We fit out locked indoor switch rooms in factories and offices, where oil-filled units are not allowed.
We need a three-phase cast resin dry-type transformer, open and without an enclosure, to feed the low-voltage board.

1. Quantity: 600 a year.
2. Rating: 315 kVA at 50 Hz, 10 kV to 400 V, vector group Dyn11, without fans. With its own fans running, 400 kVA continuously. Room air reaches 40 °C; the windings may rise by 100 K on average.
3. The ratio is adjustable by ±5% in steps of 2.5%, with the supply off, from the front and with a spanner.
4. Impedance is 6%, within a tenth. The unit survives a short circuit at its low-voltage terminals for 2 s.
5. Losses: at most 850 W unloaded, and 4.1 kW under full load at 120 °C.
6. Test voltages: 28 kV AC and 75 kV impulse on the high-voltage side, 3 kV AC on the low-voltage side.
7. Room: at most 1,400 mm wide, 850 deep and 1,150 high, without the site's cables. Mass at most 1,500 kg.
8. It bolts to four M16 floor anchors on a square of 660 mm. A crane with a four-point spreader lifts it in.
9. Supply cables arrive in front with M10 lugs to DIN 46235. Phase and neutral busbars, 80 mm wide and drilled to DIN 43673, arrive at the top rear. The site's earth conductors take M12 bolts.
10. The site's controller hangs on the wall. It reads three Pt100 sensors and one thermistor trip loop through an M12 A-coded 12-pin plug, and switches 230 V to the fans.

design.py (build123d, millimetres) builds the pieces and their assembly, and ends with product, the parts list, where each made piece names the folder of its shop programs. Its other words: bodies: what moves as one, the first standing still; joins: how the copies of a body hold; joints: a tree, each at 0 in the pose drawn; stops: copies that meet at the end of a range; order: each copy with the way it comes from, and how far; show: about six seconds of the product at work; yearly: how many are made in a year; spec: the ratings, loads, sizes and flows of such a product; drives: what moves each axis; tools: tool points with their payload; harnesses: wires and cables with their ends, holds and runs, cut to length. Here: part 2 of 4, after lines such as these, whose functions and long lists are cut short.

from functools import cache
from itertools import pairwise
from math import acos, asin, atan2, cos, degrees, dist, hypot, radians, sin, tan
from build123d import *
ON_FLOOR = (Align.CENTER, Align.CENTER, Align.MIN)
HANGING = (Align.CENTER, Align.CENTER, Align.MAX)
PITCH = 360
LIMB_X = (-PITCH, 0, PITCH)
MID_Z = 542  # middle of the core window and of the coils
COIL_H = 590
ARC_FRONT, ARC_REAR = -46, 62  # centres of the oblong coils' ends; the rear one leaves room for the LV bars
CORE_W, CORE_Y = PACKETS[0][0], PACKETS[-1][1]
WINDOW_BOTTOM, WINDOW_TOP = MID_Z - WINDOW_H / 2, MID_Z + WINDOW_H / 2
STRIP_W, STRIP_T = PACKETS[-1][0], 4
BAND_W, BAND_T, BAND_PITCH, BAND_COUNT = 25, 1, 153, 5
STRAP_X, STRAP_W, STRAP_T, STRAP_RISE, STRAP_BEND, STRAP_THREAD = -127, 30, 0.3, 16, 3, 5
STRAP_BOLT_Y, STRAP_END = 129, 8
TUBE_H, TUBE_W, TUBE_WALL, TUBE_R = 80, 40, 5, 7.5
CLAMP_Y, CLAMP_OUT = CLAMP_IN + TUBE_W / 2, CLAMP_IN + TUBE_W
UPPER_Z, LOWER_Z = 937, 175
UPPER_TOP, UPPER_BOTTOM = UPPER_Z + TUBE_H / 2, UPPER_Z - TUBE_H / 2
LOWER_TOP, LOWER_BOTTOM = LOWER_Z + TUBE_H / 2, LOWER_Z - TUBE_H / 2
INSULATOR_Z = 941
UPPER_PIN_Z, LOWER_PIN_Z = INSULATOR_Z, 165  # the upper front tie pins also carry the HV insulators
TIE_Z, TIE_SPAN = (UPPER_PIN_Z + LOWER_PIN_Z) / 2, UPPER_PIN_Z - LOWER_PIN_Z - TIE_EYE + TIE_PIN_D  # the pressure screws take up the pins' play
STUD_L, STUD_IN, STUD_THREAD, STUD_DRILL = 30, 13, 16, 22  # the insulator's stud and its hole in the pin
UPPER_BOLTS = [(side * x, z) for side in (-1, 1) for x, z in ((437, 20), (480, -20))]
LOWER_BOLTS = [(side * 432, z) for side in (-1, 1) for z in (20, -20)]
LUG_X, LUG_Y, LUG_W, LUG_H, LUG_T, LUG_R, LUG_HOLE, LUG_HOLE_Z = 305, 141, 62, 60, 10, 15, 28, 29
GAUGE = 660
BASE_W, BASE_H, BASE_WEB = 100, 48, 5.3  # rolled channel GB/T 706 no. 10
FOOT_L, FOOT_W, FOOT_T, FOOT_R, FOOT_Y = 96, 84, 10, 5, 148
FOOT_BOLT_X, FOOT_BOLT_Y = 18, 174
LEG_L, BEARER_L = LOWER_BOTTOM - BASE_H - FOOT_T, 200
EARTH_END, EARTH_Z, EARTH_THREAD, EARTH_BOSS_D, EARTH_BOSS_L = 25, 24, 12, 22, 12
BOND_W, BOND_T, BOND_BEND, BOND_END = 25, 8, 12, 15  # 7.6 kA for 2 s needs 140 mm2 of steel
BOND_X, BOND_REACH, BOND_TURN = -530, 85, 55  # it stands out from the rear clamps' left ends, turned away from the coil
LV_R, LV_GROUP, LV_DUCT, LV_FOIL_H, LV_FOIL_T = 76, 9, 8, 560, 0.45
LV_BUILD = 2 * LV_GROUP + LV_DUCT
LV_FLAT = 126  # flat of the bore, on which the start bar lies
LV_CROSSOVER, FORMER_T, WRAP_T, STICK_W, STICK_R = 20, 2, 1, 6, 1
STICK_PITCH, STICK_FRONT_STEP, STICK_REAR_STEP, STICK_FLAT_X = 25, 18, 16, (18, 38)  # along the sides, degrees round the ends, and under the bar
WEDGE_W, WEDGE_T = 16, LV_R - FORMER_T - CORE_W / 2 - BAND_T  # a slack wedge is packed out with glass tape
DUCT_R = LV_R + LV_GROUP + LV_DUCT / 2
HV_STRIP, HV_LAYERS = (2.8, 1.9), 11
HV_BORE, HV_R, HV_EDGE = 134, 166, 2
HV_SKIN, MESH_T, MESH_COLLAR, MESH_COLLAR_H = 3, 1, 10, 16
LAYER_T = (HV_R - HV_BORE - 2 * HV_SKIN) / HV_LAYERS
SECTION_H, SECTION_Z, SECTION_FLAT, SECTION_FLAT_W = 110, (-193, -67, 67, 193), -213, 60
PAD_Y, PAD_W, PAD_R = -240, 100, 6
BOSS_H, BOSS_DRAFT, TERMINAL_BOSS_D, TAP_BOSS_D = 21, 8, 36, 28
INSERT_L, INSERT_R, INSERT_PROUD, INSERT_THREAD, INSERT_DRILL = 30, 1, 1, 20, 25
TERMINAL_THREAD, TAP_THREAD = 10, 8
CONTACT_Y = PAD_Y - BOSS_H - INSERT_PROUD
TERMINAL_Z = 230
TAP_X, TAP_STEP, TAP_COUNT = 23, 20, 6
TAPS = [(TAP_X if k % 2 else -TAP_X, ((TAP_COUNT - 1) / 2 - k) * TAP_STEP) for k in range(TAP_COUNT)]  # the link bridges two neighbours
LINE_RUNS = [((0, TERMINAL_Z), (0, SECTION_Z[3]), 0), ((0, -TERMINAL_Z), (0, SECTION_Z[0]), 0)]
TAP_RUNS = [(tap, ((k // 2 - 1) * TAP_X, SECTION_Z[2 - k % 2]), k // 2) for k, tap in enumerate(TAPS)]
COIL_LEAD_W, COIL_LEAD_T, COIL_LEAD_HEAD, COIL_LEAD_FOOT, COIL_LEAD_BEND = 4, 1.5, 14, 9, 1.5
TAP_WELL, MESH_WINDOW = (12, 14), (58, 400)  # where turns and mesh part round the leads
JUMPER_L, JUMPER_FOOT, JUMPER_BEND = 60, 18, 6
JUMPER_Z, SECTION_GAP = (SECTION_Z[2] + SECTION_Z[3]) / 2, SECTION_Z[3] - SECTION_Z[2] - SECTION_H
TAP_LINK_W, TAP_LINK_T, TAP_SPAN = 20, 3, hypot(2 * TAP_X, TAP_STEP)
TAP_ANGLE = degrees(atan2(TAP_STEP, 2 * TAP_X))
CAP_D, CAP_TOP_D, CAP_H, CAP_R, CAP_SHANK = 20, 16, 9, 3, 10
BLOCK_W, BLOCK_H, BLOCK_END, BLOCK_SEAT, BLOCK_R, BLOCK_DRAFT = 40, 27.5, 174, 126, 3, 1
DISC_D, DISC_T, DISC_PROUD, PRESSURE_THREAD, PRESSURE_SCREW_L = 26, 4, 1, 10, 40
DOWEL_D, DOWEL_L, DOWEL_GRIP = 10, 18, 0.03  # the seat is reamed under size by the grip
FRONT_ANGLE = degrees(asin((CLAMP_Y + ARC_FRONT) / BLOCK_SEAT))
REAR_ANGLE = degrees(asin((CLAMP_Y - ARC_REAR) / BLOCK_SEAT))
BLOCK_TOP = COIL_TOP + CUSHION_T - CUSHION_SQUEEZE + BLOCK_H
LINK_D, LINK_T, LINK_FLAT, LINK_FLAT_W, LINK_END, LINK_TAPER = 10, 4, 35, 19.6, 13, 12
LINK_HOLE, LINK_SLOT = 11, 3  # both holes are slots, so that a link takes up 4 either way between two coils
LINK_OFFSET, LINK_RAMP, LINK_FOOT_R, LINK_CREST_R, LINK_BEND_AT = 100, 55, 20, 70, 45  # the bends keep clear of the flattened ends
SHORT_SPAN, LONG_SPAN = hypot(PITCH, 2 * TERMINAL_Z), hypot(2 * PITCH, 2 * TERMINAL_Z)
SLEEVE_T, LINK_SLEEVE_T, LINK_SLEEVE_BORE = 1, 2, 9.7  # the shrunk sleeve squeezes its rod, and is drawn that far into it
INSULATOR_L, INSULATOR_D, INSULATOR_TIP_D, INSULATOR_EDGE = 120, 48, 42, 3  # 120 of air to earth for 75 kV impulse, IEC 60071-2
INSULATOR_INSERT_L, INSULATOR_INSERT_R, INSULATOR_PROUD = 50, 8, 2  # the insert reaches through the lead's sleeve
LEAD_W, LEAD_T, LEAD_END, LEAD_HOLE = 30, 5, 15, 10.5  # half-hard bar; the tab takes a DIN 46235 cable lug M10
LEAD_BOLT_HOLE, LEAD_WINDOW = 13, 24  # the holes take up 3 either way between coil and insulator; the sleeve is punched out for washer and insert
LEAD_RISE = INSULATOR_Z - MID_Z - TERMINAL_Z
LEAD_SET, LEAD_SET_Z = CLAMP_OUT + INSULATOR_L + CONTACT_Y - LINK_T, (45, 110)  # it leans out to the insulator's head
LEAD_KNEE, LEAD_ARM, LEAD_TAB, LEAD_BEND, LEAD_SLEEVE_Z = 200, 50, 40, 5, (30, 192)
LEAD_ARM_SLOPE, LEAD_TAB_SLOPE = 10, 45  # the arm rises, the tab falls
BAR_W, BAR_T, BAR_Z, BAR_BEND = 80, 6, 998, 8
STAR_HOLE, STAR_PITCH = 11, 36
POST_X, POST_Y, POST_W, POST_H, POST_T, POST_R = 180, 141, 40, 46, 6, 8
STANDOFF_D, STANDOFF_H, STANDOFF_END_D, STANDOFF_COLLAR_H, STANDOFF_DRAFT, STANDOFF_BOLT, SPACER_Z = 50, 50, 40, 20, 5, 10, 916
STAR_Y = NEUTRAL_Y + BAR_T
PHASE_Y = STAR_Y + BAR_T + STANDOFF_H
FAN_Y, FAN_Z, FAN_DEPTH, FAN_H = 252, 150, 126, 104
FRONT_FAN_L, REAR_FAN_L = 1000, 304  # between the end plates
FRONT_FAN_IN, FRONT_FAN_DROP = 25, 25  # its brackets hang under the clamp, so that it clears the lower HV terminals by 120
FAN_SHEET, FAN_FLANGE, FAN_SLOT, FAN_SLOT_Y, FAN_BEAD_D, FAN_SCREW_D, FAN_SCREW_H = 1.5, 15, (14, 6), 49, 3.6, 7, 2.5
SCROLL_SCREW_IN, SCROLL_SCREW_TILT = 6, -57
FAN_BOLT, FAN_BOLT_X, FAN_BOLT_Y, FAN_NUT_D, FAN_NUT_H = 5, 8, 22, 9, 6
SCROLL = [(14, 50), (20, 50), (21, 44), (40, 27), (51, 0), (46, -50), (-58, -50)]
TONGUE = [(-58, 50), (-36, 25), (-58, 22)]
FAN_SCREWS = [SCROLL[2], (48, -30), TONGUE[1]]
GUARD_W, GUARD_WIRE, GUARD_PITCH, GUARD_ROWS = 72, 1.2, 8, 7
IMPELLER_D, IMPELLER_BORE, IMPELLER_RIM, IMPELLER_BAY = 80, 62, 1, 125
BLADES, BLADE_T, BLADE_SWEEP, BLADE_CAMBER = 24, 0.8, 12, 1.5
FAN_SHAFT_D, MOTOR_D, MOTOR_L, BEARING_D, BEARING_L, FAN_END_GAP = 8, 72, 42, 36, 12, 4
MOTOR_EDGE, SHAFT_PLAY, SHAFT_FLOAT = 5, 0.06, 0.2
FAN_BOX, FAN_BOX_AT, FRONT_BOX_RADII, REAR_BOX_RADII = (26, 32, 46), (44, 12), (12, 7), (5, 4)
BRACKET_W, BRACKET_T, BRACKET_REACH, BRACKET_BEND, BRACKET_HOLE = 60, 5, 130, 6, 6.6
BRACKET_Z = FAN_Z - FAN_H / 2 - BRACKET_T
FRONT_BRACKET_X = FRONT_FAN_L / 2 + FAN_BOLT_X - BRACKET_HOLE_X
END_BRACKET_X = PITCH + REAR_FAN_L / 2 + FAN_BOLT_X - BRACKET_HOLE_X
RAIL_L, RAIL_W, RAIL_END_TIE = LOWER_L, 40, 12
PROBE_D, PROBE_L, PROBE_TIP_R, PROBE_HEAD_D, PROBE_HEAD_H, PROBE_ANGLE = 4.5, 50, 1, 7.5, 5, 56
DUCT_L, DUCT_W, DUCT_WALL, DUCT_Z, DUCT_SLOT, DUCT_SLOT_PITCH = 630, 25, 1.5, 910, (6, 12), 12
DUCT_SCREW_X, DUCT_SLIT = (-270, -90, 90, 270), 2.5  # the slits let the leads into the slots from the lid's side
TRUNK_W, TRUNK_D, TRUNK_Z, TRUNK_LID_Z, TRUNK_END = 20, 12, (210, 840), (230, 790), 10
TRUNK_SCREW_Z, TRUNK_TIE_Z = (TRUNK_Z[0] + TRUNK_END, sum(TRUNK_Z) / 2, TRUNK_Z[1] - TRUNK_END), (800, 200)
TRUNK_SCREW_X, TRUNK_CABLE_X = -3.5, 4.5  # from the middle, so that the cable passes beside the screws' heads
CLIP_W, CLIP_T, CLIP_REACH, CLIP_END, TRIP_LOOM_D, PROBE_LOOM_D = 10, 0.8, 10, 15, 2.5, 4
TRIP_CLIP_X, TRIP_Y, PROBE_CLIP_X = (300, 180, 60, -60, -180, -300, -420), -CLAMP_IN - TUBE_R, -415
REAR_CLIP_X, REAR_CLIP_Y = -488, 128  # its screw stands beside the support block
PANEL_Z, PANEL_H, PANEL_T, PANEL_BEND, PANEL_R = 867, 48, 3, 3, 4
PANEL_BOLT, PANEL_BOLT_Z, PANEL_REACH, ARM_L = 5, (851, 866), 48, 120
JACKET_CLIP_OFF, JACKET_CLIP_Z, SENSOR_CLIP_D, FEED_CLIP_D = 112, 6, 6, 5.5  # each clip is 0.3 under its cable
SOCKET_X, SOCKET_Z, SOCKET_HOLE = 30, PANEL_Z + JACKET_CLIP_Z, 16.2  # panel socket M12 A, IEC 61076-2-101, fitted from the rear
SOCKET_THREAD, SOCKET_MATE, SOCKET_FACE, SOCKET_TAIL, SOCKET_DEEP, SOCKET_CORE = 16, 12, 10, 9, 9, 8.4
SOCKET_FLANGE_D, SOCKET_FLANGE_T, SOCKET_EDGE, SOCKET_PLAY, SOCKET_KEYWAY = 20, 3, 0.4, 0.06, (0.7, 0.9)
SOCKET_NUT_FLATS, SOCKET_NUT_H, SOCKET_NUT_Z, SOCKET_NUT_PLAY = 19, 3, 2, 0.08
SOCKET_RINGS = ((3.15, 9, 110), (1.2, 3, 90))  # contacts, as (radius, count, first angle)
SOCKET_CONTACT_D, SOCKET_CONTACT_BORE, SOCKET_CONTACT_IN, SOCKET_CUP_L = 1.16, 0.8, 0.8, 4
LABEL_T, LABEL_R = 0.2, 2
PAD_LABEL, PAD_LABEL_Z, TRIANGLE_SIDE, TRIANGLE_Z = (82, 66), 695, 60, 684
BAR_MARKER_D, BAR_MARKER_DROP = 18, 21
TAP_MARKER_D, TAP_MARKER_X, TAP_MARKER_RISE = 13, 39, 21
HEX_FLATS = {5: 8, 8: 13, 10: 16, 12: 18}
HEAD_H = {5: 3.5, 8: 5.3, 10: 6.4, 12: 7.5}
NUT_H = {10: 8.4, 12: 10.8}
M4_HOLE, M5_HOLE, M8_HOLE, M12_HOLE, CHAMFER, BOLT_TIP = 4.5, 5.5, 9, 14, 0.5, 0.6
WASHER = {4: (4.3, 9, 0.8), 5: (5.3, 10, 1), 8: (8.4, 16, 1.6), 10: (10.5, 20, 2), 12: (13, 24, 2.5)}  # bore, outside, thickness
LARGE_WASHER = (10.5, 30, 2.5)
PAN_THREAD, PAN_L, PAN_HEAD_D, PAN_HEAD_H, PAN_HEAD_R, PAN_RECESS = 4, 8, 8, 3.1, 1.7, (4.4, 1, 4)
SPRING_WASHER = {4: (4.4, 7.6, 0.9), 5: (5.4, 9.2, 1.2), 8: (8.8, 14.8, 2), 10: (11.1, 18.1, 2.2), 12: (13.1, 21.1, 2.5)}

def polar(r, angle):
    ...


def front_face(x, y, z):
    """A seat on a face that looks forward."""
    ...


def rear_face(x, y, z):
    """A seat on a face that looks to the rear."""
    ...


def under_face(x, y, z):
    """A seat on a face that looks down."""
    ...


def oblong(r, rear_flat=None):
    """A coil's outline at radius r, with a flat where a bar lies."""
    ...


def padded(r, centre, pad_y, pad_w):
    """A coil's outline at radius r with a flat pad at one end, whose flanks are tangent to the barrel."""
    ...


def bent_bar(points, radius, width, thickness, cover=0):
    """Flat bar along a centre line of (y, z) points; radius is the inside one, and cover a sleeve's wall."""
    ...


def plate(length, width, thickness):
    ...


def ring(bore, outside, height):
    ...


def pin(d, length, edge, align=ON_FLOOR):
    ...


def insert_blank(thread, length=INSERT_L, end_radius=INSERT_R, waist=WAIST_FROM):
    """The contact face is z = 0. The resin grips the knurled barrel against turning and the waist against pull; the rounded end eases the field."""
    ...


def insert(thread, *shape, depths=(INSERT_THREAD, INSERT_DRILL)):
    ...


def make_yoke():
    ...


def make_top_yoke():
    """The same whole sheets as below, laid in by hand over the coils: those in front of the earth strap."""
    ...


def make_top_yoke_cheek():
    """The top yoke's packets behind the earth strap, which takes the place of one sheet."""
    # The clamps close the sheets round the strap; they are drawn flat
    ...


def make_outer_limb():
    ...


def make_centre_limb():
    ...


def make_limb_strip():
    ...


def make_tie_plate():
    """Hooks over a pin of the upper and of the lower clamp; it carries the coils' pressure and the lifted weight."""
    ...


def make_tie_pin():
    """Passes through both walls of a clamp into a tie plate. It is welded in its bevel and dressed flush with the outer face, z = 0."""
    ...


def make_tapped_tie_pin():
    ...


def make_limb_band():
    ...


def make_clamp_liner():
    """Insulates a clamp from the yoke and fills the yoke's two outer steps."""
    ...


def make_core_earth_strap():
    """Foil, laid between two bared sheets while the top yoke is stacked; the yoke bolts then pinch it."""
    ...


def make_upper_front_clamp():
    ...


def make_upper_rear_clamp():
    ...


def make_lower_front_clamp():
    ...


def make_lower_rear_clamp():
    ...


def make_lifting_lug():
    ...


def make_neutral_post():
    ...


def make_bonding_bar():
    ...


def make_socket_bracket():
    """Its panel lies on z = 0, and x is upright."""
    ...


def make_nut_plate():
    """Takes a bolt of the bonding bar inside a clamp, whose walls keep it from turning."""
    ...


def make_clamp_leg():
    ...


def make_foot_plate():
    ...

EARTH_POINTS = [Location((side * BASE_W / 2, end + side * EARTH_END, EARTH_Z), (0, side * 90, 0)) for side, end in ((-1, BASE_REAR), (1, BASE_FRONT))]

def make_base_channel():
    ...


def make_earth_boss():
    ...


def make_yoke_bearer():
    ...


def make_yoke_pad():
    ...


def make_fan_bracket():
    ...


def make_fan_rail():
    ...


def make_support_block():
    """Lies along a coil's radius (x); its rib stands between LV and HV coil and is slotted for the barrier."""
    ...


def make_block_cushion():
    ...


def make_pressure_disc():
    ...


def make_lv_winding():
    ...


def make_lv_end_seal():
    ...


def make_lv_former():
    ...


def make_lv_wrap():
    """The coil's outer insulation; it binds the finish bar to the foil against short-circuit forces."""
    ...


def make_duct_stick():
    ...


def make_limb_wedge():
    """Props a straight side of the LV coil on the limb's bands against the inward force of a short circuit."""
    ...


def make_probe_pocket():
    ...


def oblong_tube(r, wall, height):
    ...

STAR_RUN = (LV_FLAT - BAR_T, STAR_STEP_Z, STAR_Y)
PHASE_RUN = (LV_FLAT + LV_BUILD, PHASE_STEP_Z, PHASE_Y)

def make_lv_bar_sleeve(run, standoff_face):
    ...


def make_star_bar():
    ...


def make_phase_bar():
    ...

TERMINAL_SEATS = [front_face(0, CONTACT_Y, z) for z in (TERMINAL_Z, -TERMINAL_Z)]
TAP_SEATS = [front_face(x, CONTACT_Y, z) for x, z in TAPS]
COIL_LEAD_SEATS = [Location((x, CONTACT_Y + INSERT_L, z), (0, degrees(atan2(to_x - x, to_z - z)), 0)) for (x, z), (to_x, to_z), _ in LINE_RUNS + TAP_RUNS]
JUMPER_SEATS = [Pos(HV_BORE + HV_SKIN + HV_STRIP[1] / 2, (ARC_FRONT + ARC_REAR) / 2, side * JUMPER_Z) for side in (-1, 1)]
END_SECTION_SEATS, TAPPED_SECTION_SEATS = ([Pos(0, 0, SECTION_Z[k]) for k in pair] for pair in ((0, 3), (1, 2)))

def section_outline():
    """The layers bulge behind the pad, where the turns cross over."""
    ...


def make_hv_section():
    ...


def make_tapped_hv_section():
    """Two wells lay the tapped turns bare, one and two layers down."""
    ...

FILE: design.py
def make_hv_mesh():
    """Lies on the mandrel and stands on the mould's floor, so it centres the sections; its collars carry and space them. Soaked, it is the coil's inner skin."""
    ends = [z + side * SECTION_H / 2 for z in SECTION_Z for side in (-1, 1)]
    faces = [ends[0] - MESH_COLLAR_H, *ends, ends[-1] + MESH_COLLAR_H]
    with BuildPart() as mesh:
        for low, high in zip(faces[::2], faces[1::2]):
            with Locations((0, 0, (low + high) / 2)):
                add(oblong_tube(HV_BORE + HV_SKIN, MESH_COLLAR, high - low))
        with Locations(JUMPER_SEATS):
            Box(2 * MESH_COLLAR, JUMPER_L + MESH_COLLAR, SECTION_GAP, mode=Mode.SUBTRACT)
        add(oblong_tube(HV_BORE, HV_SKIN, COIL_H))
    return mesh.part


def make_hv_outer_mesh():
    """Dry, open glass mesh that keeps the resin skin from cracking; it is cut away behind the pad, where the leads come out."""
    # Its weave, through which the resin flows, is drawn as a plain wall
    with BuildPart() as mesh:
        with BuildSketch():
            add(section_outline())
            offset(amount=MESH_T)
            add(section_outline(), mode=Mode.SUBTRACT)
        extrude(amount=LV_FOIL_H / 2, both=True)
        with Locations(front_face(0, SECTION_FLAT, 0)):
            Box(*MESH_WINDOW, MESH_T, align=ON_FLOOR, mode=Mode.SUBTRACT)
    return mesh.part


def coil_lead_path(run):
    """From an insert's back (origin) along the pad, in to its turn."""
    bush, joint, layers = run
    near, far = COIL_LEAD_T / 2, SECTION_FLAT + layers * LAYER_T - CONTACT_Y - INSERT_L - COIL_LEAD_T / 2
    knee = dist(bush, joint) - COIL_LEAD_FOOT / 2
    return [(near, -COIL_LEAD_HEAD / 2), (near, knee), (far, knee), (far, knee + COIL_LEAD_FOOT)]


def winding_lead(run):
    return bent_bar(coil_lead_path(run), COIL_LEAD_BEND, COIL_LEAD_W, COIL_LEAD_T)


def make_coil_lead():
    return winding_lead(LINE_RUNS[0])


def make_upper_finish_lead():
    return winding_lead(TAP_RUNS[0])


def make_lower_finish_lead():
    return winding_lead(TAP_RUNS[1])


def make_first_tap_lead():
    return winding_lead(TAP_RUNS[2])


def make_upper_second_tap_lead():
    return winding_lead(TAP_RUNS[4])


def make_lower_second_tap_lead():
    return winding_lead(TAP_RUNS[5])


def jumper_path():
    end, level = JUMPER_L / 2, (SECTION_GAP - HV_STRIP[0]) / 2
    return [(-end, -level), (JUMPER_FOOT - end, -level), (end - JUMPER_FOOT, level), (end, level)]


def make_section_jumper():
    """A length of the winding strip on the inner mesh, from the first turn of one section to that of the next."""
    return bent_bar(jumper_path(), JUMPER_BEND, HV_STRIP[1], HV_STRIP[0])


def hv_conductors():
    """A coil's sections, leads and jumpers in their places."""
    sections = at(END_SECTION_SEATS, make_hv_section()) + at(TAPPED_SECTION_SEATS, make_tapped_hv_section())
    leads = [seat * winding_lead(run) for seat, run in zip(COIL_LEAD_SEATS, LINE_RUNS + TAP_RUNS)]
    return sections, leads, at(JUMPER_SEATS, make_section_jumper())


def make_terminal_insert():
    return insert(TERMINAL_THREAD)


def make_tap_insert():
    return insert(TAP_THREAD)


def make_hv_casting():
    sections, leads, jumpers = hv_conductors()
    with BuildPart() as casting:
        with BuildSketch() as outline:
            add(padded(HV_R, ARC_FRONT, PAD_Y, PAD_W))
            fillet(outline.vertices().group_by(Axis.Y)[0], PAD_R)
        extrude(amount=COIL_H / 2, both=True)
        rims = casting.edges().group_by(Axis.Z)
        fillet(rims[0] + rims[-1], HV_EDGE)
        extrude(oblong(HV_BORE + HV_SKIN), amount=COIL_H / 2, both=True, mode=Mode.SUBTRACT)
        for seats, d, thread in ((TERMINAL_SEATS, TERMINAL_BOSS_D, TERMINAL_THREAD), (TAP_SEATS, TAP_BOSS_D, TAP_THREAD)):
            with Locations(seats):
                with Locations((0, 0, -INSERT_PROUD)):
                    Cone(d / 2, d / 2 - BOSS_H * tan(radians(BOSS_DRAFT)), BOSS_H, align=HANGING)
                add(insert_blank(thread), mode=Mode.SUBTRACT)
        for inside in (*sections, make_hv_mesh(), make_hv_outer_mesh(), *leads, *jumpers):
            add(inside, mode=Mode.SUBTRACT)
    return casting.part


def make_tap_link():
    with BuildPart() as link:
        with BuildSketch():
            SlotCenterToCenter(TAP_SPAN, TAP_LINK_W)
            with GridLocations(TAP_SPAN, 0, 2, 1):
                Circle(M8_HOLE / 2, mode=Mode.SUBTRACT)
        extrude(amount=TAP_LINK_T)
    return link.part


def make_tap_cap():
    with BuildPart() as cap:
        Cone(CAP_D / 2, CAP_TOP_D / 2, CAP_H, align=ON_FLOOR)
        fillet(cap.edges().sort_by(Axis.Z)[-1], CAP_R)
        Cylinder(TAP_THREAD / 2, CAP_SHANK, align=HANGING)
    return cap.part


# ======== HV connections

INSULATOR_FOOT, INSULATOR_HEAD = under_face(0, 0, 0), Pos(0, 0, INSULATOR_L)


def make_insulator_insert():
    return insert(TERMINAL_THREAD, INSULATOR_INSERT_L, INSULATOR_INSERT_R)


def make_hv_insulator():
    with BuildPart() as insulator:
        Cone(INSULATOR_D / 2, INSULATOR_TIP_D / 2, INSULATOR_L - INSULATOR_PROUD, align=ON_FLOOR)
        fillet(insulator.edges().filter_by(GeomType.CIRCLE), INSULATOR_EDGE)
        with Locations(INSULATOR_FOOT):
            add(insert_blank(TERMINAL_THREAD), mode=Mode.SUBTRACT)
        with Locations(INSULATOR_HEAD):
            add(insert_blank(TERMINAL_THREAD, INSULATOR_INSERT_L, INSULATOR_INSERT_R), mode=Mode.SUBTRACT)
    return insulator.part


def hv_lead_riser(bottom, top):
    low, high = -LEAD_T / 2, -LEAD_T / 2 - LEAD_SET
    return [(low, bottom), (low, LEAD_SET_Z[0]), (high, LEAD_SET_Z[1]), (high, top)]


def hv_lead_path():
    """From the coil terminal (origin) up past the insulator, forward, and down as the cable tab."""
    riser = hv_lead_riser(-LEAD_END, LEAD_KNEE)
    (arm_y, arm_z), (tab_y, tab_z), knee_y = polar(LEAD_ARM, LEAD_ARM_SLOPE), polar(LEAD_TAB, LEAD_TAB_SLOPE), riser[-1][0]
    return riser + [(knee_y - arm_y, LEAD_KNEE + arm_z), (knee_y - arm_y - tab_y, LEAD_KNEE + arm_z - tab_z)]


TAB_SEAT = Location((0, *hv_lead_path()[-1]), (LEAD_TAB_SLOPE, 0, 0)) * Pos(0, LEAD_END, LEAD_T / 2)


def make_hv_lead():
    with BuildPart() as lead:
        add(bent_bar(hv_lead_path(), LEAD_BEND, LEAD_W, LEAD_T))
        with Locations(rear_face(0, 0, 0), rear_face(0, -LEAD_SET, LEAD_RISE)):
            Hole(LEAD_BOLT_HOLE / 2, LEAD_T)
        with Locations(TAB_SEAT):
            Hole(LEAD_HOLE / 2, LEAD_T)
    return lead.part


def make_hv_lead_sleeve():
    riser = hv_lead_riser(*LEAD_SLEEVE_Z)
    with BuildPart() as sleeve:
        add(bent_bar(riser, LEAD_BEND, LEAD_W, LEAD_T, SLEEVE_T))
        add(bent_bar(riser, LEAD_BEND, LEAD_W, LEAD_T), mode=Mode.SUBTRACT)
        with Locations(rear_face(0, 0, LEAD_RISE)):
            Hole(LEAD_WINDOW / 2)
    return sleeve.part


def link_run(span, crank, d):
    """The round length of a delta link along x, cranked toward +z to pass over the others."""
    end = span / 2 + LINK_END - LINK_FLAT - LINK_TAPER
    foot = span / 2 - LINK_BEND_AT
    crest = foot - crank / tan(radians(LINK_RAMP))
    with BuildPart() as run:
        with BuildLine(Plane.XZ) as path:
            if crank:
                FilletPolyline((-end, 0), (-foot, 0), (-crest, crank), (crest, crank), (foot, 0), (end, 0), radius=(LINK_FOOT_R, LINK_CREST_R, LINK_CREST_R, LINK_FOOT_R))
            else:
                Line((-end, 0), (end, 0))
        with BuildSketch(Plane.YZ.offset(-end)):
            Circle(d / 2)
        sweep(path=path.wire())
    return run.part


def link_taper(span, side, cover=0):
    """Where the rod runs from round into its flattened end."""
    root = span / 2 + LINK_END - LINK_FLAT
    with BuildPart() as taper:
        with BuildSketch(Plane.YZ.offset(side * root)):
            Ellipse(LINK_FLAT_W / 2 + cover, LINK_T / 2 + cover)
        with BuildSketch(Plane.YZ.offset(side * (root - LINK_TAPER))):
            Circle(LINK_D / 2 + cover)
        loft()
    return taper.part


def delta_link(span, crank):
    with BuildPart() as link:
        add(link_run(span, crank, LINK_D))
        for side in (-1, 1):
            add(link_taper(span, side))
        with GridLocations(span + 2 * LINK_END - LINK_FLAT, 0, 2, 1):
            Box(LINK_FLAT, LINK_FLAT_W, LINK_T)
        with BuildSketch():
            with GridLocations(span, 0, 2, 1):
                SlotCenterToCenter(LINK_SLOT, LINK_HOLE)
        extrude(amount=LINK_T, both=True, mode=Mode.SUBTRACT)
    return link.part


def make_link_sleeve(span, crank):
    with BuildPart() as sleeve:
        add(link_run(span, crank, LINK_D + 2 * LINK_SLEEVE_T))
        add(link_run(span, crank, LINK_SLEEVE_BORE), mode=Mode.SUBTRACT)
        for side in (-1, 1):
            add(link_taper(span, side, LINK_SLEEVE_T) - link_taper(span, side))
    return sleeve.part


def make_short_delta_link():
    return delta_link(SHORT_SPAN, 0)


def make_long_delta_link():
    return delta_link(LONG_SPAN, LINK_OFFSET)


# ======== Cross-flow fans, bought (origin: middle of the impeller; +y is away from the core, the motor at -x)


def fan_end_plate(side, corner):
    """A tray flanged all round, open toward +x, with two clinch nuts in its foot and the heads of the screws that hold the extrusions."""
    with BuildSketch() as outline:
        Rectangle(FAN_DEPTH, FAN_H)
        if corner:
            chamfer(outline.vertices().sort_by_distance((side * FAN_DEPTH, FAN_H))[0], corner)
        fillet(outline.vertices(), 2 * FAN_SHEET)
    with BuildPart() as tray:
        with BuildSketch(Plane.YZ):
            add(outline.sketch)
        extrude(amount=FAN_FLANGE)
        with BuildSketch(Plane.YZ.offset(FAN_SHEET)):
            add(outline.sketch)
            offset(amount=-FAN_SHEET)
            if corner:
                with Locations((side * FAN_BOX_AT[0], FAN_BOX_AT[1])):
                    Rectangle(FAN_BOX[1] + FAN_SHEET, FAN_BOX[2] + FAN_SHEET)  # the slanted flange is notched for the terminal box
        extrude(amount=FAN_FLANGE, mode=Mode.SUBTRACT)
        with Locations([(FAN_BOLT_X, y, -FAN_H / 2) for y in (-FAN_BOLT_Y, FAN_BOLT_Y)]):
            Cylinder(FAN_NUT_D / 2, FAN_NUT_H, align=ON_FLOOR)
            Cylinder(FAN_BOLT / 2, FAN_NUT_H, align=ON_FLOOR, mode=Mode.SUBTRACT)
        with BuildSketch(Plane.XY.offset(FAN_H / 2)):
            with Locations([(FAN_BOLT_X, y) for y in (-FAN_SLOT_Y, FAN_SLOT_Y) if side * y < FAN_DEPTH / 2 - corner]):
                SlotOverall(*FAN_SLOT, rotation=90)
        extrude(amount=-FAN_SHEET, mode=Mode.SUBTRACT)
        with BuildSketch(Plane.YZ.offset(FAN_SHEET)):
            with Locations([(side * y, z) for y, z in FAN_SCREWS]):
                Circle(FAN_SCREW_D / 2)
        extrude(amount=FAN_SCREW_H)
        fillet(tray.edges(Select.LAST).group_by(Axis.X)[-1], FAN_SCREW_H / 2)
    return tray.part


def make_fan_housing(length, corner=0):
    with BuildPart() as housing:
        with BuildSketch(Plane.YZ):
            with BuildLine():
                Polyline(*SCROLL[:3])
                ThreePointArc(*SCROLL[2:5])
                Polyline(*SCROLL[4:])
                offset(amount=FAN_SHEET / 2)
            make_face()
            with Locations(SCROLL[1], SCROLL[4], SCROLL[5]):
                Circle(FAN_BEAD_D / 2)  # beads along the extrusion
        extrude(amount=length / 2, both=True)
        with BuildSketch(Plane.YZ):
            with BuildLine():
                Polyline(*TONGUE)
                offset(amount=FAN_SHEET / 2)
            make_face()
        extrude(amount=length / 2, both=True)
        for side, turn in ((1, 0), (-1, 180)):
            with Locations(Location((side * length / 2, 0, 0), (0, 0, turn))):
                add(fan_end_plate(side, corner))
        if corner:
            with Locations([Location((side * (length / 2 - SCROLL_SCREW_IN), *SCROLL[3]), (SCROLL_SCREW_TILT, 0, 0)) for side in (-1, 1)]):
                Cylinder(FAN_SCREW_D / 2, FAN_SHEET / 2 + FAN_SCREW_H, align=ON_FLOOR)  # a screw's head at each end of the long scroll
    return housing.part


def make_fan_guard(length):
    # Welded wire mesh with square wires
    columns = int((length - GUARD_WIRE) // GUARD_PITCH)
    row_pitch = (GUARD_W - GUARD_WIRE) / GUARD_ROWS
    with BuildSketch() as sheet:
        Rectangle(length, GUARD_W)
    opening = Wire.make_rect(GUARD_PITCH - GUARD_WIRE, row_pitch - GUARD_WIRE)
    mesh = Face(sheet.wire(), [opening.moved(place) for place in GridLocations(GUARD_PITCH, row_pitch, columns, GUARD_ROWS)])
    with BuildPart() as guard:
        extrude(mesh, amount=GUARD_WIRE, dir=(0, 0, 1), clean=False)
    return guard.part


def make_fan_impeller(length, idle_gap):
    start, end = MOTOR_L + FAN_END_GAP - length / 2, length / 2 - idle_gap
    bays = round((end - start) / IMPELLER_BAY)
    root, tip = polar(IMPELLER_BORE / 2, 0), polar(IMPELLER_D / 2 - IMPELLER_RIM, BLADE_SWEEP)
    with BuildSketch() as blade:
        with BuildLine():
            SagittaArc(root, tip, -BLADE_CAMBER)
            SagittaArc(root, tip, BLADE_T - BLADE_CAMBER)
        make_face()
    with BuildPart() as impeller:
        with BuildSketch(Plane.YZ.offset(start)):
            with PolarLocations(0, BLADES):
                add(blade.sketch)
        extrude(amount=end - start, dir=(1, 0, 0))
        with Locations([(start + k * (end - start) / bays, 0, 0) for k in range(bays + 1)]):
            Cylinder(IMPELLER_D / 2, FAN_SHEET, rotation=(0, 90, 0))
        for x, stub in ((start, FAN_END_GAP - length / 2 - start), (end, idle_gap - FAN_END_GAP)):
            with BuildSketch(Plane.YZ.offset(x)):
                Circle(FAN_SHAFT_D / 2)
            extrude(amount=stub)
    return impeller.part


def make_shaft_housing(d, length):
    """Motor or bearing seat, standing on an end plate."""
    with BuildPart() as housing:
        Cylinder(d / 2, length, align=ON_FLOOR)
        fillet(housing.edges().sort_by(Axis.Z)[-1], MOTOR_EDGE)
        with Locations((0, 0, length)):
            Hole((FAN_SHAFT_D + SHAFT_PLAY) / 2, length - FAN_END_GAP + SHAFT_FLOAT)
    return housing.part


def make_fan_terminal_box(corner, edge):
    with BuildPart() as box:
        Box(*FAN_BOX, align=(Align.MAX, Align.CENTER, Align.CENTER))
        fillet(box.edges().filter_by(Axis.X), corner)
        fillet(box.faces().sort_by(Axis.X)[0].edges(), edge)
    return box.part


# ======== Sensors, ducts and clips, bought (origin: the face that is fixed)


def make_probe():
    """Hangs by its head in the pocket at the foil's hot upper edge; it draws out under the clamp for the voltage tests."""
    with BuildPart() as probe:
        Cylinder(PROBE_D / 2, PROBE_L, align=HANGING)
        fillet(probe.edges().sort_by(Axis.Z)[0], PROBE_TIP_R)
        add(pin(PROBE_HEAD_D, PROBE_HEAD_H, CHAMFER))
    return probe.part


def trough(length, width, depth, screws, aside=0):
    with BuildPart() as channel:
        Box(length, width, depth - DUCT_WALL, align=ON_FLOOR)
        with Locations((0, 0, DUCT_WALL)):
            Box(length, width - 2 * DUCT_WALL, depth, align=ON_FLOOR, mode=Mode.SUBTRACT)
        with Locations([(x, aside) for x in screws]):
            Hole(M4_HOLE / 2)
    return channel.part


def make_trunking():
    return trough(TRUNK_Z[1] - TRUNK_Z[0], TRUNK_W, TRUNK_D, [z - sum(TRUNK_Z) / 2 for z in TRUNK_SCREW_Z], TRUNK_SCREW_X)


def make_trunking_lid():
    return plate(TRUNK_LID_Z[1] - TRUNK_LID_Z[0], TRUNK_W, DUCT_WALL)


def make_wiring_duct():
    with BuildPart() as duct:
        add(trough(DUCT_L, DUCT_W, DUCT_W, DUCT_SCREW_X))
        with BuildSketch(Plane.XZ):
            with Locations((0, DUCT_W / 2)):
                with GridLocations(DUCT_SLOT_PITCH, 0, DUCT_L // DUCT_SLOT_PITCH - 1, 1):
                    Rectangle(*DUCT_SLOT)
                    Rectangle(DUCT_SLIT, DUCT_W / 2, align=(Align.CENTER, Align.MIN))
        extrude(amount=DUCT_W, both=True, mode=Mode.SUBTRACT)
    return duct.part


def make_wiring_duct_lid():
    return plate(DUCT_L, DUCT_W, DUCT_WALL)


def make_cable_clip(bore):
    """The loom runs along y over the origin, and the screw stands toward +x."""
    # Band and coating are one body, with the legs closed
    with BuildPart() as clip:
        Box(CLIP_END, CLIP_W, 2 * CLIP_T, align=(Align.MIN, Align.CENTER, Align.MIN))
        fillet(clip.edges().filter_by(Axis.Z).group_by(Axis.X)[-1], 0.4 * CLIP_W)
        with Locations(front_face(0, 0, bore / 2 + CLIP_T)):
            Cylinder(bore / 2 + CLIP_T, CLIP_W)
            Hole(bore / 2)
        with Locations((CLIP_REACH, 0)):
            Hole(M4_HOLE / 2)
    return clip.part


SOCKET_PINS = [place for radius, count, first in SOCKET_RINGS for place in PolarLocations(radius, count, first)]


def make_sensor_socket():
    with BuildPart() as shell:
        with Locations((0, 0, -SOCKET_TAIL)):
            Cylinder(SOCKET_THREAD / 2, SOCKET_TAIL + SOCKET_FACE, align=ON_FLOOR)
        Cylinder(SOCKET_FLANGE_D / 2, SOCKET_FLANGE_T, align=HANGING)
        chamfer(shell.edges().sort_by(Axis.Z)[-1], SOCKET_EDGE)
        Hole(SOCKET_MATE / 2)
    return shell.part


def make_socket_insert():
    with BuildPart() as core:
        with Locations((0, 0, -SOCKET_TAIL)):
            Cylinder((SOCKET_MATE - SOCKET_PLAY) / 2, SOCKET_TAIL + SOCKET_FACE - SOCKET_DEEP, align=ON_FLOOR)
            Cylinder(SOCKET_CORE / 2, SOCKET_TAIL + SOCKET_FACE - CHAMFER, align=ON_FLOOR)
        with Locations(Location((0, SOCKET_CORE / 2, SOCKET_FACE), 90)):
            Box(*SOCKET_KEYWAY, 2 * SOCKET_DEEP, mode=Mode.SUBTRACT)
        with Locations(SOCKET_PINS):
            Hole((SOCKET_CONTACT_D + SOCKET_PLAY) / 2)
    return core.part


def make_socket_contacts():
    """Each has a bore for the plug's pin in front and a solder cup behind."""
    front, back = SOCKET_FACE - SOCKET_CONTACT_IN, -SOCKET_TAIL - SOCKET_CUP_L
    with BuildPart() as contacts:
        with Locations(SOCKET_PINS):
            with Locations((0, 0, front)):
                Cylinder(SOCKET_CONTACT_D / 2, front - back, align=HANGING)
                Hole(SOCKET_CONTACT_BORE / 2, SOCKET_DEEP)
            with Locations(under_face(0, 0, back)):
                Hole(SOCKET_CONTACT_BORE / 2, SOCKET_CUP_L - SOCKET_CONTACT_IN)
    return contacts.part


def make_socket_nut():
    with BuildPart() as nut:
        with BuildSketch(Plane.XY.offset(SOCKET_NUT_Z)):
            RegularPolygon(SOCKET_NUT_FLATS / 2, 6, major_radius=False)
            Circle((SOCKET_THREAD + SOCKET_NUT_PLAY) / 2, mode=Mode.SUBTRACT)
        extrude(amount=SOCKET_NUT_H)
    return nut.part


def make_flat_label(size):
    with BuildPart() as label:
        with BuildSketch():
            RectangleRounded(*size, LABEL_R)
        extrude(amount=LABEL_T)
    return label.part


def make_round_marker(d):
    with BuildPart() as marker:
        Cylinder(d / 2, LABEL_T, align=ON_FLOOR)
    return marker.part


def make_triangle_label():
    with BuildPart() as label:
        with BuildSketch() as outline:
            Triangle(a=TRIANGLE_SIDE, b=TRIANGLE_SIDE, c=TRIANGLE_SIDE)
            fillet(outline.vertices(), LABEL_R)
        extrude(amount=LABEL_T)
    return label.part


def make_curved_label(size):
    """Lies on the rear of an HV coil; the origin is the centre of its curve."""
    with BuildPart() as label:
        with BuildSketch():
            Circle(HV_R + LABEL_T)
            Circle(HV_R, mode=Mode.SUBTRACT)
            Rectangle(size[0], 2 * HV_R, align=(Align.CENTER, Align.MIN), mode=Mode.INTERSECT)
        extrude(amount=size[1] / 2, both=True)
    return label.part


# ======== Fasteners


@cache
def hexagon(thread, height):
    flats = HEX_FLATS[thread]
    with BuildPart() as body:
        Cylinder(0.58 * flats, height, align=ON_FLOOR)
        chamfer(body.edges().filter_by(GeomType.CIRCLE), 0.07 * flats)
        with BuildSketch():
            RegularPolygon(flats / 2, 6, major_radius=False)
        extrude(amount=height, mode=Mode.INTERSECT)
    return body.part


@cache
def make_hex_bolt(thread, length):
    with BuildPart() as bolt:
        Cylinder(thread / 2, length, align=HANGING)
        chamfer(bolt.edges().sort_by(Axis.Z)[0], BOLT_TIP)
        add(hexagon(thread, HEAD_H[thread]))
    return bolt.part


@cache
def make_hex_nut(thread, height):
    with BuildPart() as nut:
        add(hexagon(thread, height))
        Hole(thread / 2)
    return nut.part


@cache
def make_washer(thread):
    return ring(*WASHER[thread])


@cache
def make_spring_washer(thread):
    bore, outside, thickness = SPRING_WASHER[thread]
    with BuildPart() as split_ring:
        add(ring(bore, outside, thickness))
        with Locations(Location((outside / 2, 0, thickness / 2), (30, 0, 0))):
            Box(outside / 2, 0.5, 4 * thickness, mode=Mode.SUBTRACT)
    return split_ring.part


def make_large_washer():
    return ring(*LARGE_WASHER)


def make_block_dowel():
    return pin(DOWEL_D, DOWEL_L, DOWEL_D / 10)


def make_insulator_stud():
    return pin(TERMINAL_THREAD, STUD_L, BOLT_TIP, HANGING)


def make_pan_screw():
    with BuildPart() as screw:
        Cylinder(PAN_HEAD_D / 2, PAN_HEAD_H, align=ON_FLOOR)
        fillet(screw.edges().sort_by(Axis.Z)[-1], PAN_HEAD_R)
        Cylinder(PAN_THREAD / 2, PAN_L, align=HANGING)
        with Locations([Location((0, 0, PAN_HEAD_H), (0, 0, turn)) for turn in (0, 90)]):
            Box(*PAN_RECESS, mode=Mode.SUBTRACT)
    return screw.part


# ======== Places

SIDES = [Rot(0, 0, 180), Rot(0, 0, 0)]  # front, rear
COILS = [Pos(x, 0, MID_Z) for x in LIMB_X]
YOKES = [Location((0, 0, WINDOW_BOTTOM), (0, 180, 0)), Pos(0, 0, WINDOW_TOP)]
BASES = [Pos(side * GAUGE / 2, 0, 0) for side in (-1, 1)]
EARTH_BOSSES = [base * point for base, point in zip(BASES, EARTH_POINTS)]
BOND = Location((BOND_X, CLAMP_Y, 0), (0, 0, BOND_TURN))
LIMB_FACES = [Pos(x, 0, 0) * side for x in LIMB_X for side in SIDES]
LEGS = [side * Pos(x, 0, BASE_H) for side in SIDES for x in (-GAUGE / 2, GAUGE / 2)]
FRONT_FAN_SIDE = SIDES[0] * Pos(0, -FRONT_FAN_IN, -FRONT_FAN_DROP)
BRACKETS = [FRONT_FAN_SIDE * Pos(x, CLAMP_OUT, BRACKET_Z) for x in (-FRONT_BRACKET_X, FRONT_BRACKET_X)]
BRACKETS += [Pos(x, CLAMP_OUT, BRACKET_Z) for x in (-END_BRACKET_X, -PITCH / 2, PITCH / 2, END_BRACKET_X)]


def radius_at(centre, angle):
    return Location((0, centre, 0), (0, 0, angle))


def in_coils(seats):
    return [coil * seat for coil in COILS for seat in seats]


BLOCK_RADII = [radius_at(ARC_FRONT, a) for a in (FRONT_ANGLE - 180, -FRONT_ANGLE)] + [radius_at(ARC_REAR, a) for a in (180 - REAR_ANGLE, REAR_ANGLE)]
LOWER_BLOCKS = in_coils([radius * Pos(0, 0, LOWER_TOP - MID_Z) for radius in BLOCK_RADII])
UPPER_BLOCKS = in_coils([radius * under_face(0, 0, BLOCK_TOP - MID_Z) for radius in BLOCK_RADII])
STICK_RADII = [radius_at(ARC_FRONT, -a) for a in range(STICK_FRONT_STEP // 2, 180, STICK_FRONT_STEP)]
STICK_RADII += [radius_at(ARC_REAR, 90 + side * (90 - a)) for side in (-1, 1) for a in range(0, PROBE_ANGLE, STICK_REAR_STEP)]
STICK_SEATS = [radius * Pos(DUCT_R, 0, 0) for radius in STICK_RADII]
STICK_SEATS += [Pos(side * DUCT_R, y) for side in (-1, 1) for y in range(ARC_REAR - STICK_PITCH, ARC_FRONT, -STICK_PITCH)]
STICK_SEATS += [Location((side * x, LV_FLAT + LV_BUILD / 2), 90) for side in (-1, 1) for x in STICK_FLAT_X]
WEDGE_SEATS = [Pos(side * (LV_R - FORMER_T - WEDGE_T / 2), y) for side in (-1, 1) for y in (ARC_FRONT + WEDGE_W, ARC_REAR - WEDGE_W)]
POCKETS = [coil * radius_at(ARC_REAR, a) * Pos(DUCT_R, 0, COIL_H / 2) for coil, a in zip(COILS, (PROBE_ANGLE, PROBE_ANGLE, 180 - PROBE_ANGLE))]
FRONT_POCKETS = in_coils([radius_at(ARC_FRONT, -90) * Pos(DUCT_R, 0, COIL_H / 2)])

INSULATORS = [front_face(x, -CLAMP_OUT, INSULATOR_Z) for x in LIMB_X]
TIE_PINS = [front_face(x, -CLAMP_OUT, LOWER_PIN_Z) for x in LIMB_X] + [rear_face(x, CLAMP_OUT, z) for z in (LOWER_PIN_Z, UPPER_PIN_Z) for x in LIMB_X]
HV_LEADS = [Pos(x, CONTACT_Y - LINK_T, MID_Z + TERMINAL_Z) for x in LIMB_X]
SHORT_LINKS = [front_face(x, CONTACT_Y - LINK_T / 2, MID_Z) * Rot(0, 0, degrees(atan2(2 * TERMINAL_Z, PITCH))) for x in (-PITCH / 2, PITCH / 2)]
LONG_LINK = front_face(0, CONTACT_Y - LINK_T / 2, MID_Z) * Rot(0, 0, -degrees(atan2(TERMINAL_Z, PITCH)))
TAP_LINKS = in_coils([front_face(0, CONTACT_Y, (TAPS[0][1] + TAPS[1][1]) / 2) * Rot(0, 0, -TAP_ANGLE)])
TAP_MARKERS = in_coils([front_face(x / TAP_X * TAP_MARKER_X, PAD_Y, z + TAP_MARKER_RISE) for x, z in TAPS])
NEUTRAL = front_face(0, STAR_Y, BAR_Z)
BAR_MARKERS = [rear_face(x, PHASE_Y + BAR_T + SLEEVE_T, SPACER_Z - BAR_MARKER_DROP) for x in LIMB_X] + [rear_face(-POST_X, STAR_Y + SLEEVE_T, BAR_Z - BAR_MARKER_DROP)]
FRONT_FAN = FRONT_FAN_SIDE * Pos(0, FAN_Y, FAN_Z)
REAR_FANS = [Pos(x, FAN_Y, FAN_Z) for x in LIMB_X]
FANS = [(FRONT_FAN, FRONT_FAN_L)] + [(fan, REAR_FAN_L) for fan in REAR_FANS]
OUTLET = Pos(0, TONGUE[0][0] + GUARD_W / 2, TONGUE[0][1] + FAN_SHEET / 2)
INLET = front_face(0, SCROLL[-1][0] - FAN_SHEET / 2, SCROLL[-1][1] + GUARD_W / 2)
DUCT = rear_face(0, CLAMP_OUT, DUCT_Z)
TRIP_CLIPS = [under_face(x, TRIP_Y, UPPER_BOTTOM) * Rot(0, 0, 90) for x in TRIP_CLIP_X] + [under_face(REAR_CLIP_X, REAR_CLIP_Y, UPPER_BOTTOM) * Rot(0, 0, 180)]
PROBE_CLIP = rear_face(PROBE_CLIP_X, CLAMP_OUT, DUCT_Z) * Rot(0, 0, 90)


def on_bond(z, off=0, across=0):
    """A seat on the bonding bar's outer face, or so far off it."""
    return BOND * rear_face(across, BOND_REACH + BOND_T + off, z)


PANEL = on_bond(PANEL_Z) * Rot(0, 0, 90)
SOCKET = on_bond(SOCKET_Z, 0, SOCKET_X)
SENSOR_CLIP, FEED_CLIP = (PANEL * front_face(side * JACKET_CLIP_Z, PANEL_REACH, JACKET_CLIP_OFF) * Rot(0, 0, 90 - side * 90) for side in (1, -1))


def motor_seat(length):
    return Location((-length / 2, 0, 0), (0, 90, 0))


def far_seat(length):
    """Takes a short fan's bearing, or the long fan's second motor."""
    return Location((length / 2, 0, 0), (0, -90, 0))


def box_seat(length, end=-1):
    return Location((end * (length / 2 + FAN_SHEET), *FAN_BOX_AT), (0, 0, 180 * (end > 0)))


# Seats of bolts and nuts: each takes a washer, then a spring washer (except under the heads of the foot and star bolts), then the head or nut
YOKE_BOLTS = [(x, LOWER_Z + z) for x, z in LOWER_BOLTS] + [(x, UPPER_Z + z) for x, z in UPPER_BOLTS]
YOKE_NUT_SEATS = [rear_face(x, CLAMP_OUT, z) for x, z in YOKE_BOLTS]
BOND_SEATS = [under_face(BOND_X, CLAMP_Y, z - BOND_T) for z in (LOWER_BOTTOM, UPPER_BOTTOM)]
NUT_PLATES = [Pos(BOND_X, CLAMP_Y, z + TUBE_WALL) for z in (LOWER_BOTTOM, UPPER_BOTTOM)]
FOOT_SEATS = [leg * Pos(x, FOOT_BOLT_Y, FOOT_T) for leg in LEGS for x in (-FOOT_BOLT_X, FOOT_BOLT_X)]
FOOT_NUT_SEATS = [seat * under_face(0, 0, -FOOT_T - BASE_WEB) for seat in FOOT_SEATS]
EARTH_SEATS = [boss * Pos(0, 0, EARTH_BOSS_L) for boss in EARTH_BOSSES]
STRAP_SEATS = [Pos(STRAP_X, STRAP_BOLT_Y, UPPER_TOP + STRAP_T)]
HV_SEATS = in_coils([TERMINAL_SEATS[0] * Pos(0, 0, LINK_T + LEAD_T), TERMINAL_SEATS[1] * Pos(0, 0, LINK_T)])
HV_SEATS += [seat * Pos(0, 0, INSULATOR_L + LEAD_T) for seat in INSULATORS]
TAP_BOLT_SEATS = in_coils([seat * Pos(0, 0, TAP_LINK_T) for seat in TAP_SEATS[:2]])
STAR_SEATS = [rear_face(x, STAR_Y + BAR_T, BAR_Z) * hole for x in LIMB_X for hole in GridLocations(STAR_PITCH, STAR_PITCH, 2, 2)]
STAR_NUT_SEATS = [seat * under_face(0, 0, -2 * BAR_T) for seat in STAR_SEATS]
STANDOFFS = [rear_face(x, STAR_Y + BAR_T, SPACER_Z) for x in LIMB_X] + [rear_face(x, POST_Y + POST_T, BAR_Z) for x in (-POST_X, POST_X)]
STANDOFF_SEATS = [seat for x in LIMB_X for seat in (front_face(x, STAR_Y, SPACER_Z), rear_face(x, PHASE_Y + BAR_T, SPACER_Z))]
STANDOFF_SEATS += [rear_face(x, STAR_Y, BAR_Z) for x in (-POST_X, POST_X)]
POST_SEATS = [front_face(x, POST_Y, BAR_Z) for x in (-POST_X, POST_X)]
FAN_SEATS = [fan * under_face(side * (length / 2 + FAN_BOLT_X), y, -FAN_H / 2 - BRACKET_T) for fan, length in FANS for side in (-1, 1) for y in (-FAN_BOLT_Y, FAN_BOLT_Y)]
SCREW_SEATS = [rear_face(x, CLAMP_OUT + DUCT_WALL, DUCT_Z) for x in DUCT_SCREW_X] + [on_bond(z, DUCT_WALL, TRUNK_SCREW_X) for z in TRUNK_SCREW_Z]
SCREW_SEATS += [clip * Pos(CLIP_REACH, 0, 2 * CLIP_T) for clip in (PROBE_CLIP, *TRIP_CLIPS, SENSOR_CLIP, FEED_CLIP)]
PANEL_SEATS = [on_bond(z, PANEL_T) for z in PANEL_BOLT_Z]


def at(places, piece, shift=Pos()):
    return [place * shift * piece for place in places]


def on_washer(thread):
    return Pos(0, 0, WASHER[thread][2])


def on_both_washers(thread):
    return Pos(0, 0, WASHER[thread][2] + SPRING_WASHER[thread][2])


if __name__ == "__main__":
    lead_sleeve, phase_sleeve, short_sleeve = make_hv_lead_sleeve(), make_lv_bar_sleeve(PHASE_RUN, front_face), make_link_sleeve(SHORT_SPAN, 0)
    motor, bearing = make_shaft_housing(MOTOR_D, MOTOR_L), make_shaft_housing(BEARING_D, BEARING_L)
    insulator, upright, on_guard = make_hv_insulator(), Rot(0, 0, 90), OUTLET * Pos(0, 0, GUARD_WIRE)
    assembly = Compound(children=[
        *at(BASES, make_base_channel()),  # Base channel
        *at(EARTH_BOSSES, make_earth_boss()),  # Earth boss
        *at(BASES, make_yoke_bearer(), Location(Plane((0, 0, BASE_H + TUBE_W / 2), x_dir=(0, 1, 0), z_dir=(1, 0, 0)))),  # Yoke bearer
        *at(BASES, make_yoke_pad(), Pos(0, 0, BASE_H + TUBE_W)),  # Yoke pad
        *at(LEGS, make_foot_plate(), Pos(0, FOOT_Y, 0)),  # Foot plate
        *at(LEGS, make_clamp_leg(), Location((0, CLAMP_Y, FOOT_T + LEG_L / 2), (0, 90, 0))),  # Clamp leg
        Pos(0, -CLAMP_Y, LOWER_Z) * make_lower_front_clamp(),  # Lower front clamp-1
        Pos(0, CLAMP_Y, LOWER_Z) * make_lower_rear_clamp(),  # Lower rear clamp-1
        Pos(0, -CLAMP_Y, UPPER_Z) * make_upper_front_clamp(),  # Upper front clamp-1
        Pos(0, CLAMP_Y, UPPER_Z) * make_upper_rear_clamp(),  # Upper rear clamp-1
        *at([side * rear_face(x, LUG_Y - LUG_T / 2, UPPER_TOP) for side in SIDES for x in (-LUG_X, LUG_X)], make_lifting_lug()),  # Lifting lug
        *at([rear_face(x, POST_Y, UPPER_TOP) for x in (-POST_X, POST_X)], make_neutral_post()),  # Neutral post
        BOND * make_bonding_bar(),  # Bonding bar-1
        *at(NUT_PLATES, make_nut_plate()),  # Nut plate
        PANEL * make_socket_bracket(),  # Socket bracket-1
        *at(BRACKETS, make_fan_bracket()),  # Fan bracket
        Pos(0, CLAMP_OUT + BRACKET_REACH + RAIL_W / 2, BRACKET_Z) * make_fan_rail(),  # Fan rail-1
        YOKES[0] * make_yoke(),  # Yoke-1
        YOKES[1] * make_top_yoke(),  # Top yoke-1
        YOKES[1] * make_top_yoke_cheek(),  # Top yoke cheek-1
        *at([COILS[0] * Rot(0, 180, 0), COILS[2]], make_outer_limb()),  # Outer limb
        COILS[1] * make_centre_limb(),  # Centre limb-1
        *at(LIMB_FACES, make_limb_strip(), rear_face(0, CORE_Y, MID_Z)),  # Limb strip
        *at(LIMB_FACES, make_tie_plate(), rear_face(0, CORE_Y + STRIP_T, TIE_Z)),  # Tie plate
        *at(TIE_PINS, make_tie_pin()),  # Tie pin
        *at(INSULATORS, make_tapped_tie_pin()),  # Tapped tie pin
        *at(in_coils([Pos(0, 0, (k - BAND_COUNT // 2) * BAND_PITCH) for k in range(BAND_COUNT)]), make_limb_band()),  # Limb band
        *at([yoke * side for yoke in YOKES for side in SIDES], make_clamp_liner()),  # Clamp liner
        Pos(STRAP_X, 0, UPPER_TOP) * make_core_earth_strap(),  # Core earth strap-1
        *at(LOWER_BLOCKS + UPPER_BLOCKS, make_support_block()),  # Support block
        *at(LOWER_BLOCKS + UPPER_BLOCKS, make_block_cushion(), Pos(0, 0, BLOCK_H)),  # Block cushion
        *at(LOWER_BLOCKS, make_block_dowel(), Pos(BLOCK_SEAT, 0, -TUBE_WALL)),  # Block dowel
        *at(UPPER_BLOCKS, make_pressure_disc(), Pos(BLOCK_SEAT, 0, -DISC_PROUD)),  # Pressure disc
        *at(UPPER_BLOCKS, make_hex_bolt(PRESSURE_THREAD, PRESSURE_SCREW_L), Pos(BLOCK_SEAT, 0, -DISC_PROUD - HEAD_H[PRESSURE_THREAD])),  # Pressure screw
        *at(UPPER_BLOCKS, make_hex_nut(PRESSURE_THREAD, NUT_H[PRESSURE_THREAD]), Pos(BLOCK_SEAT, 0, BLOCK_TOP - UPPER_BOTTOM)),  # Pressure locknut
        *at(in_coils(WEDGE_SEATS), make_limb_wedge()),  # Limb wedge
        *at(COILS, make_lv_former()),  # LV former
        *at(COILS, make_lv_winding()),  # LV winding
        *at(COILS, make_lv_wrap()),  # LV wrap
        *at(in_coils(STICK_SEATS), make_duct_stick()),  # Duct stick
        *at(in_coils([Pos(0, 0, -COIL_H / 2), Pos(0, 0, LV_FOIL_H / 2)]), make_lv_end_seal()),  # LV end seal
        *at(POCKETS + FRONT_POCKETS, make_probe_pocket()),  # Probe pocket
        *at(COILS, make_star_bar(), Pos(0, 0, -MID_Z)),  # Star bar
        *at(COILS, make_phase_bar(), Pos(0, 0, -MID_Z)),  # Phase bar
        *at(COILS, make_lv_bar_sleeve(STAR_RUN, rear_face), Pos(0, 0, -MID_Z)),  # Star bar sleeve
        Pos(LIMB_X[0], 0, 0) * phase_sleeve,  # Yellow bar sleeve-1
        Pos(LIMB_X[1], 0, 0) * phase_sleeve,  # Green bar sleeve-1
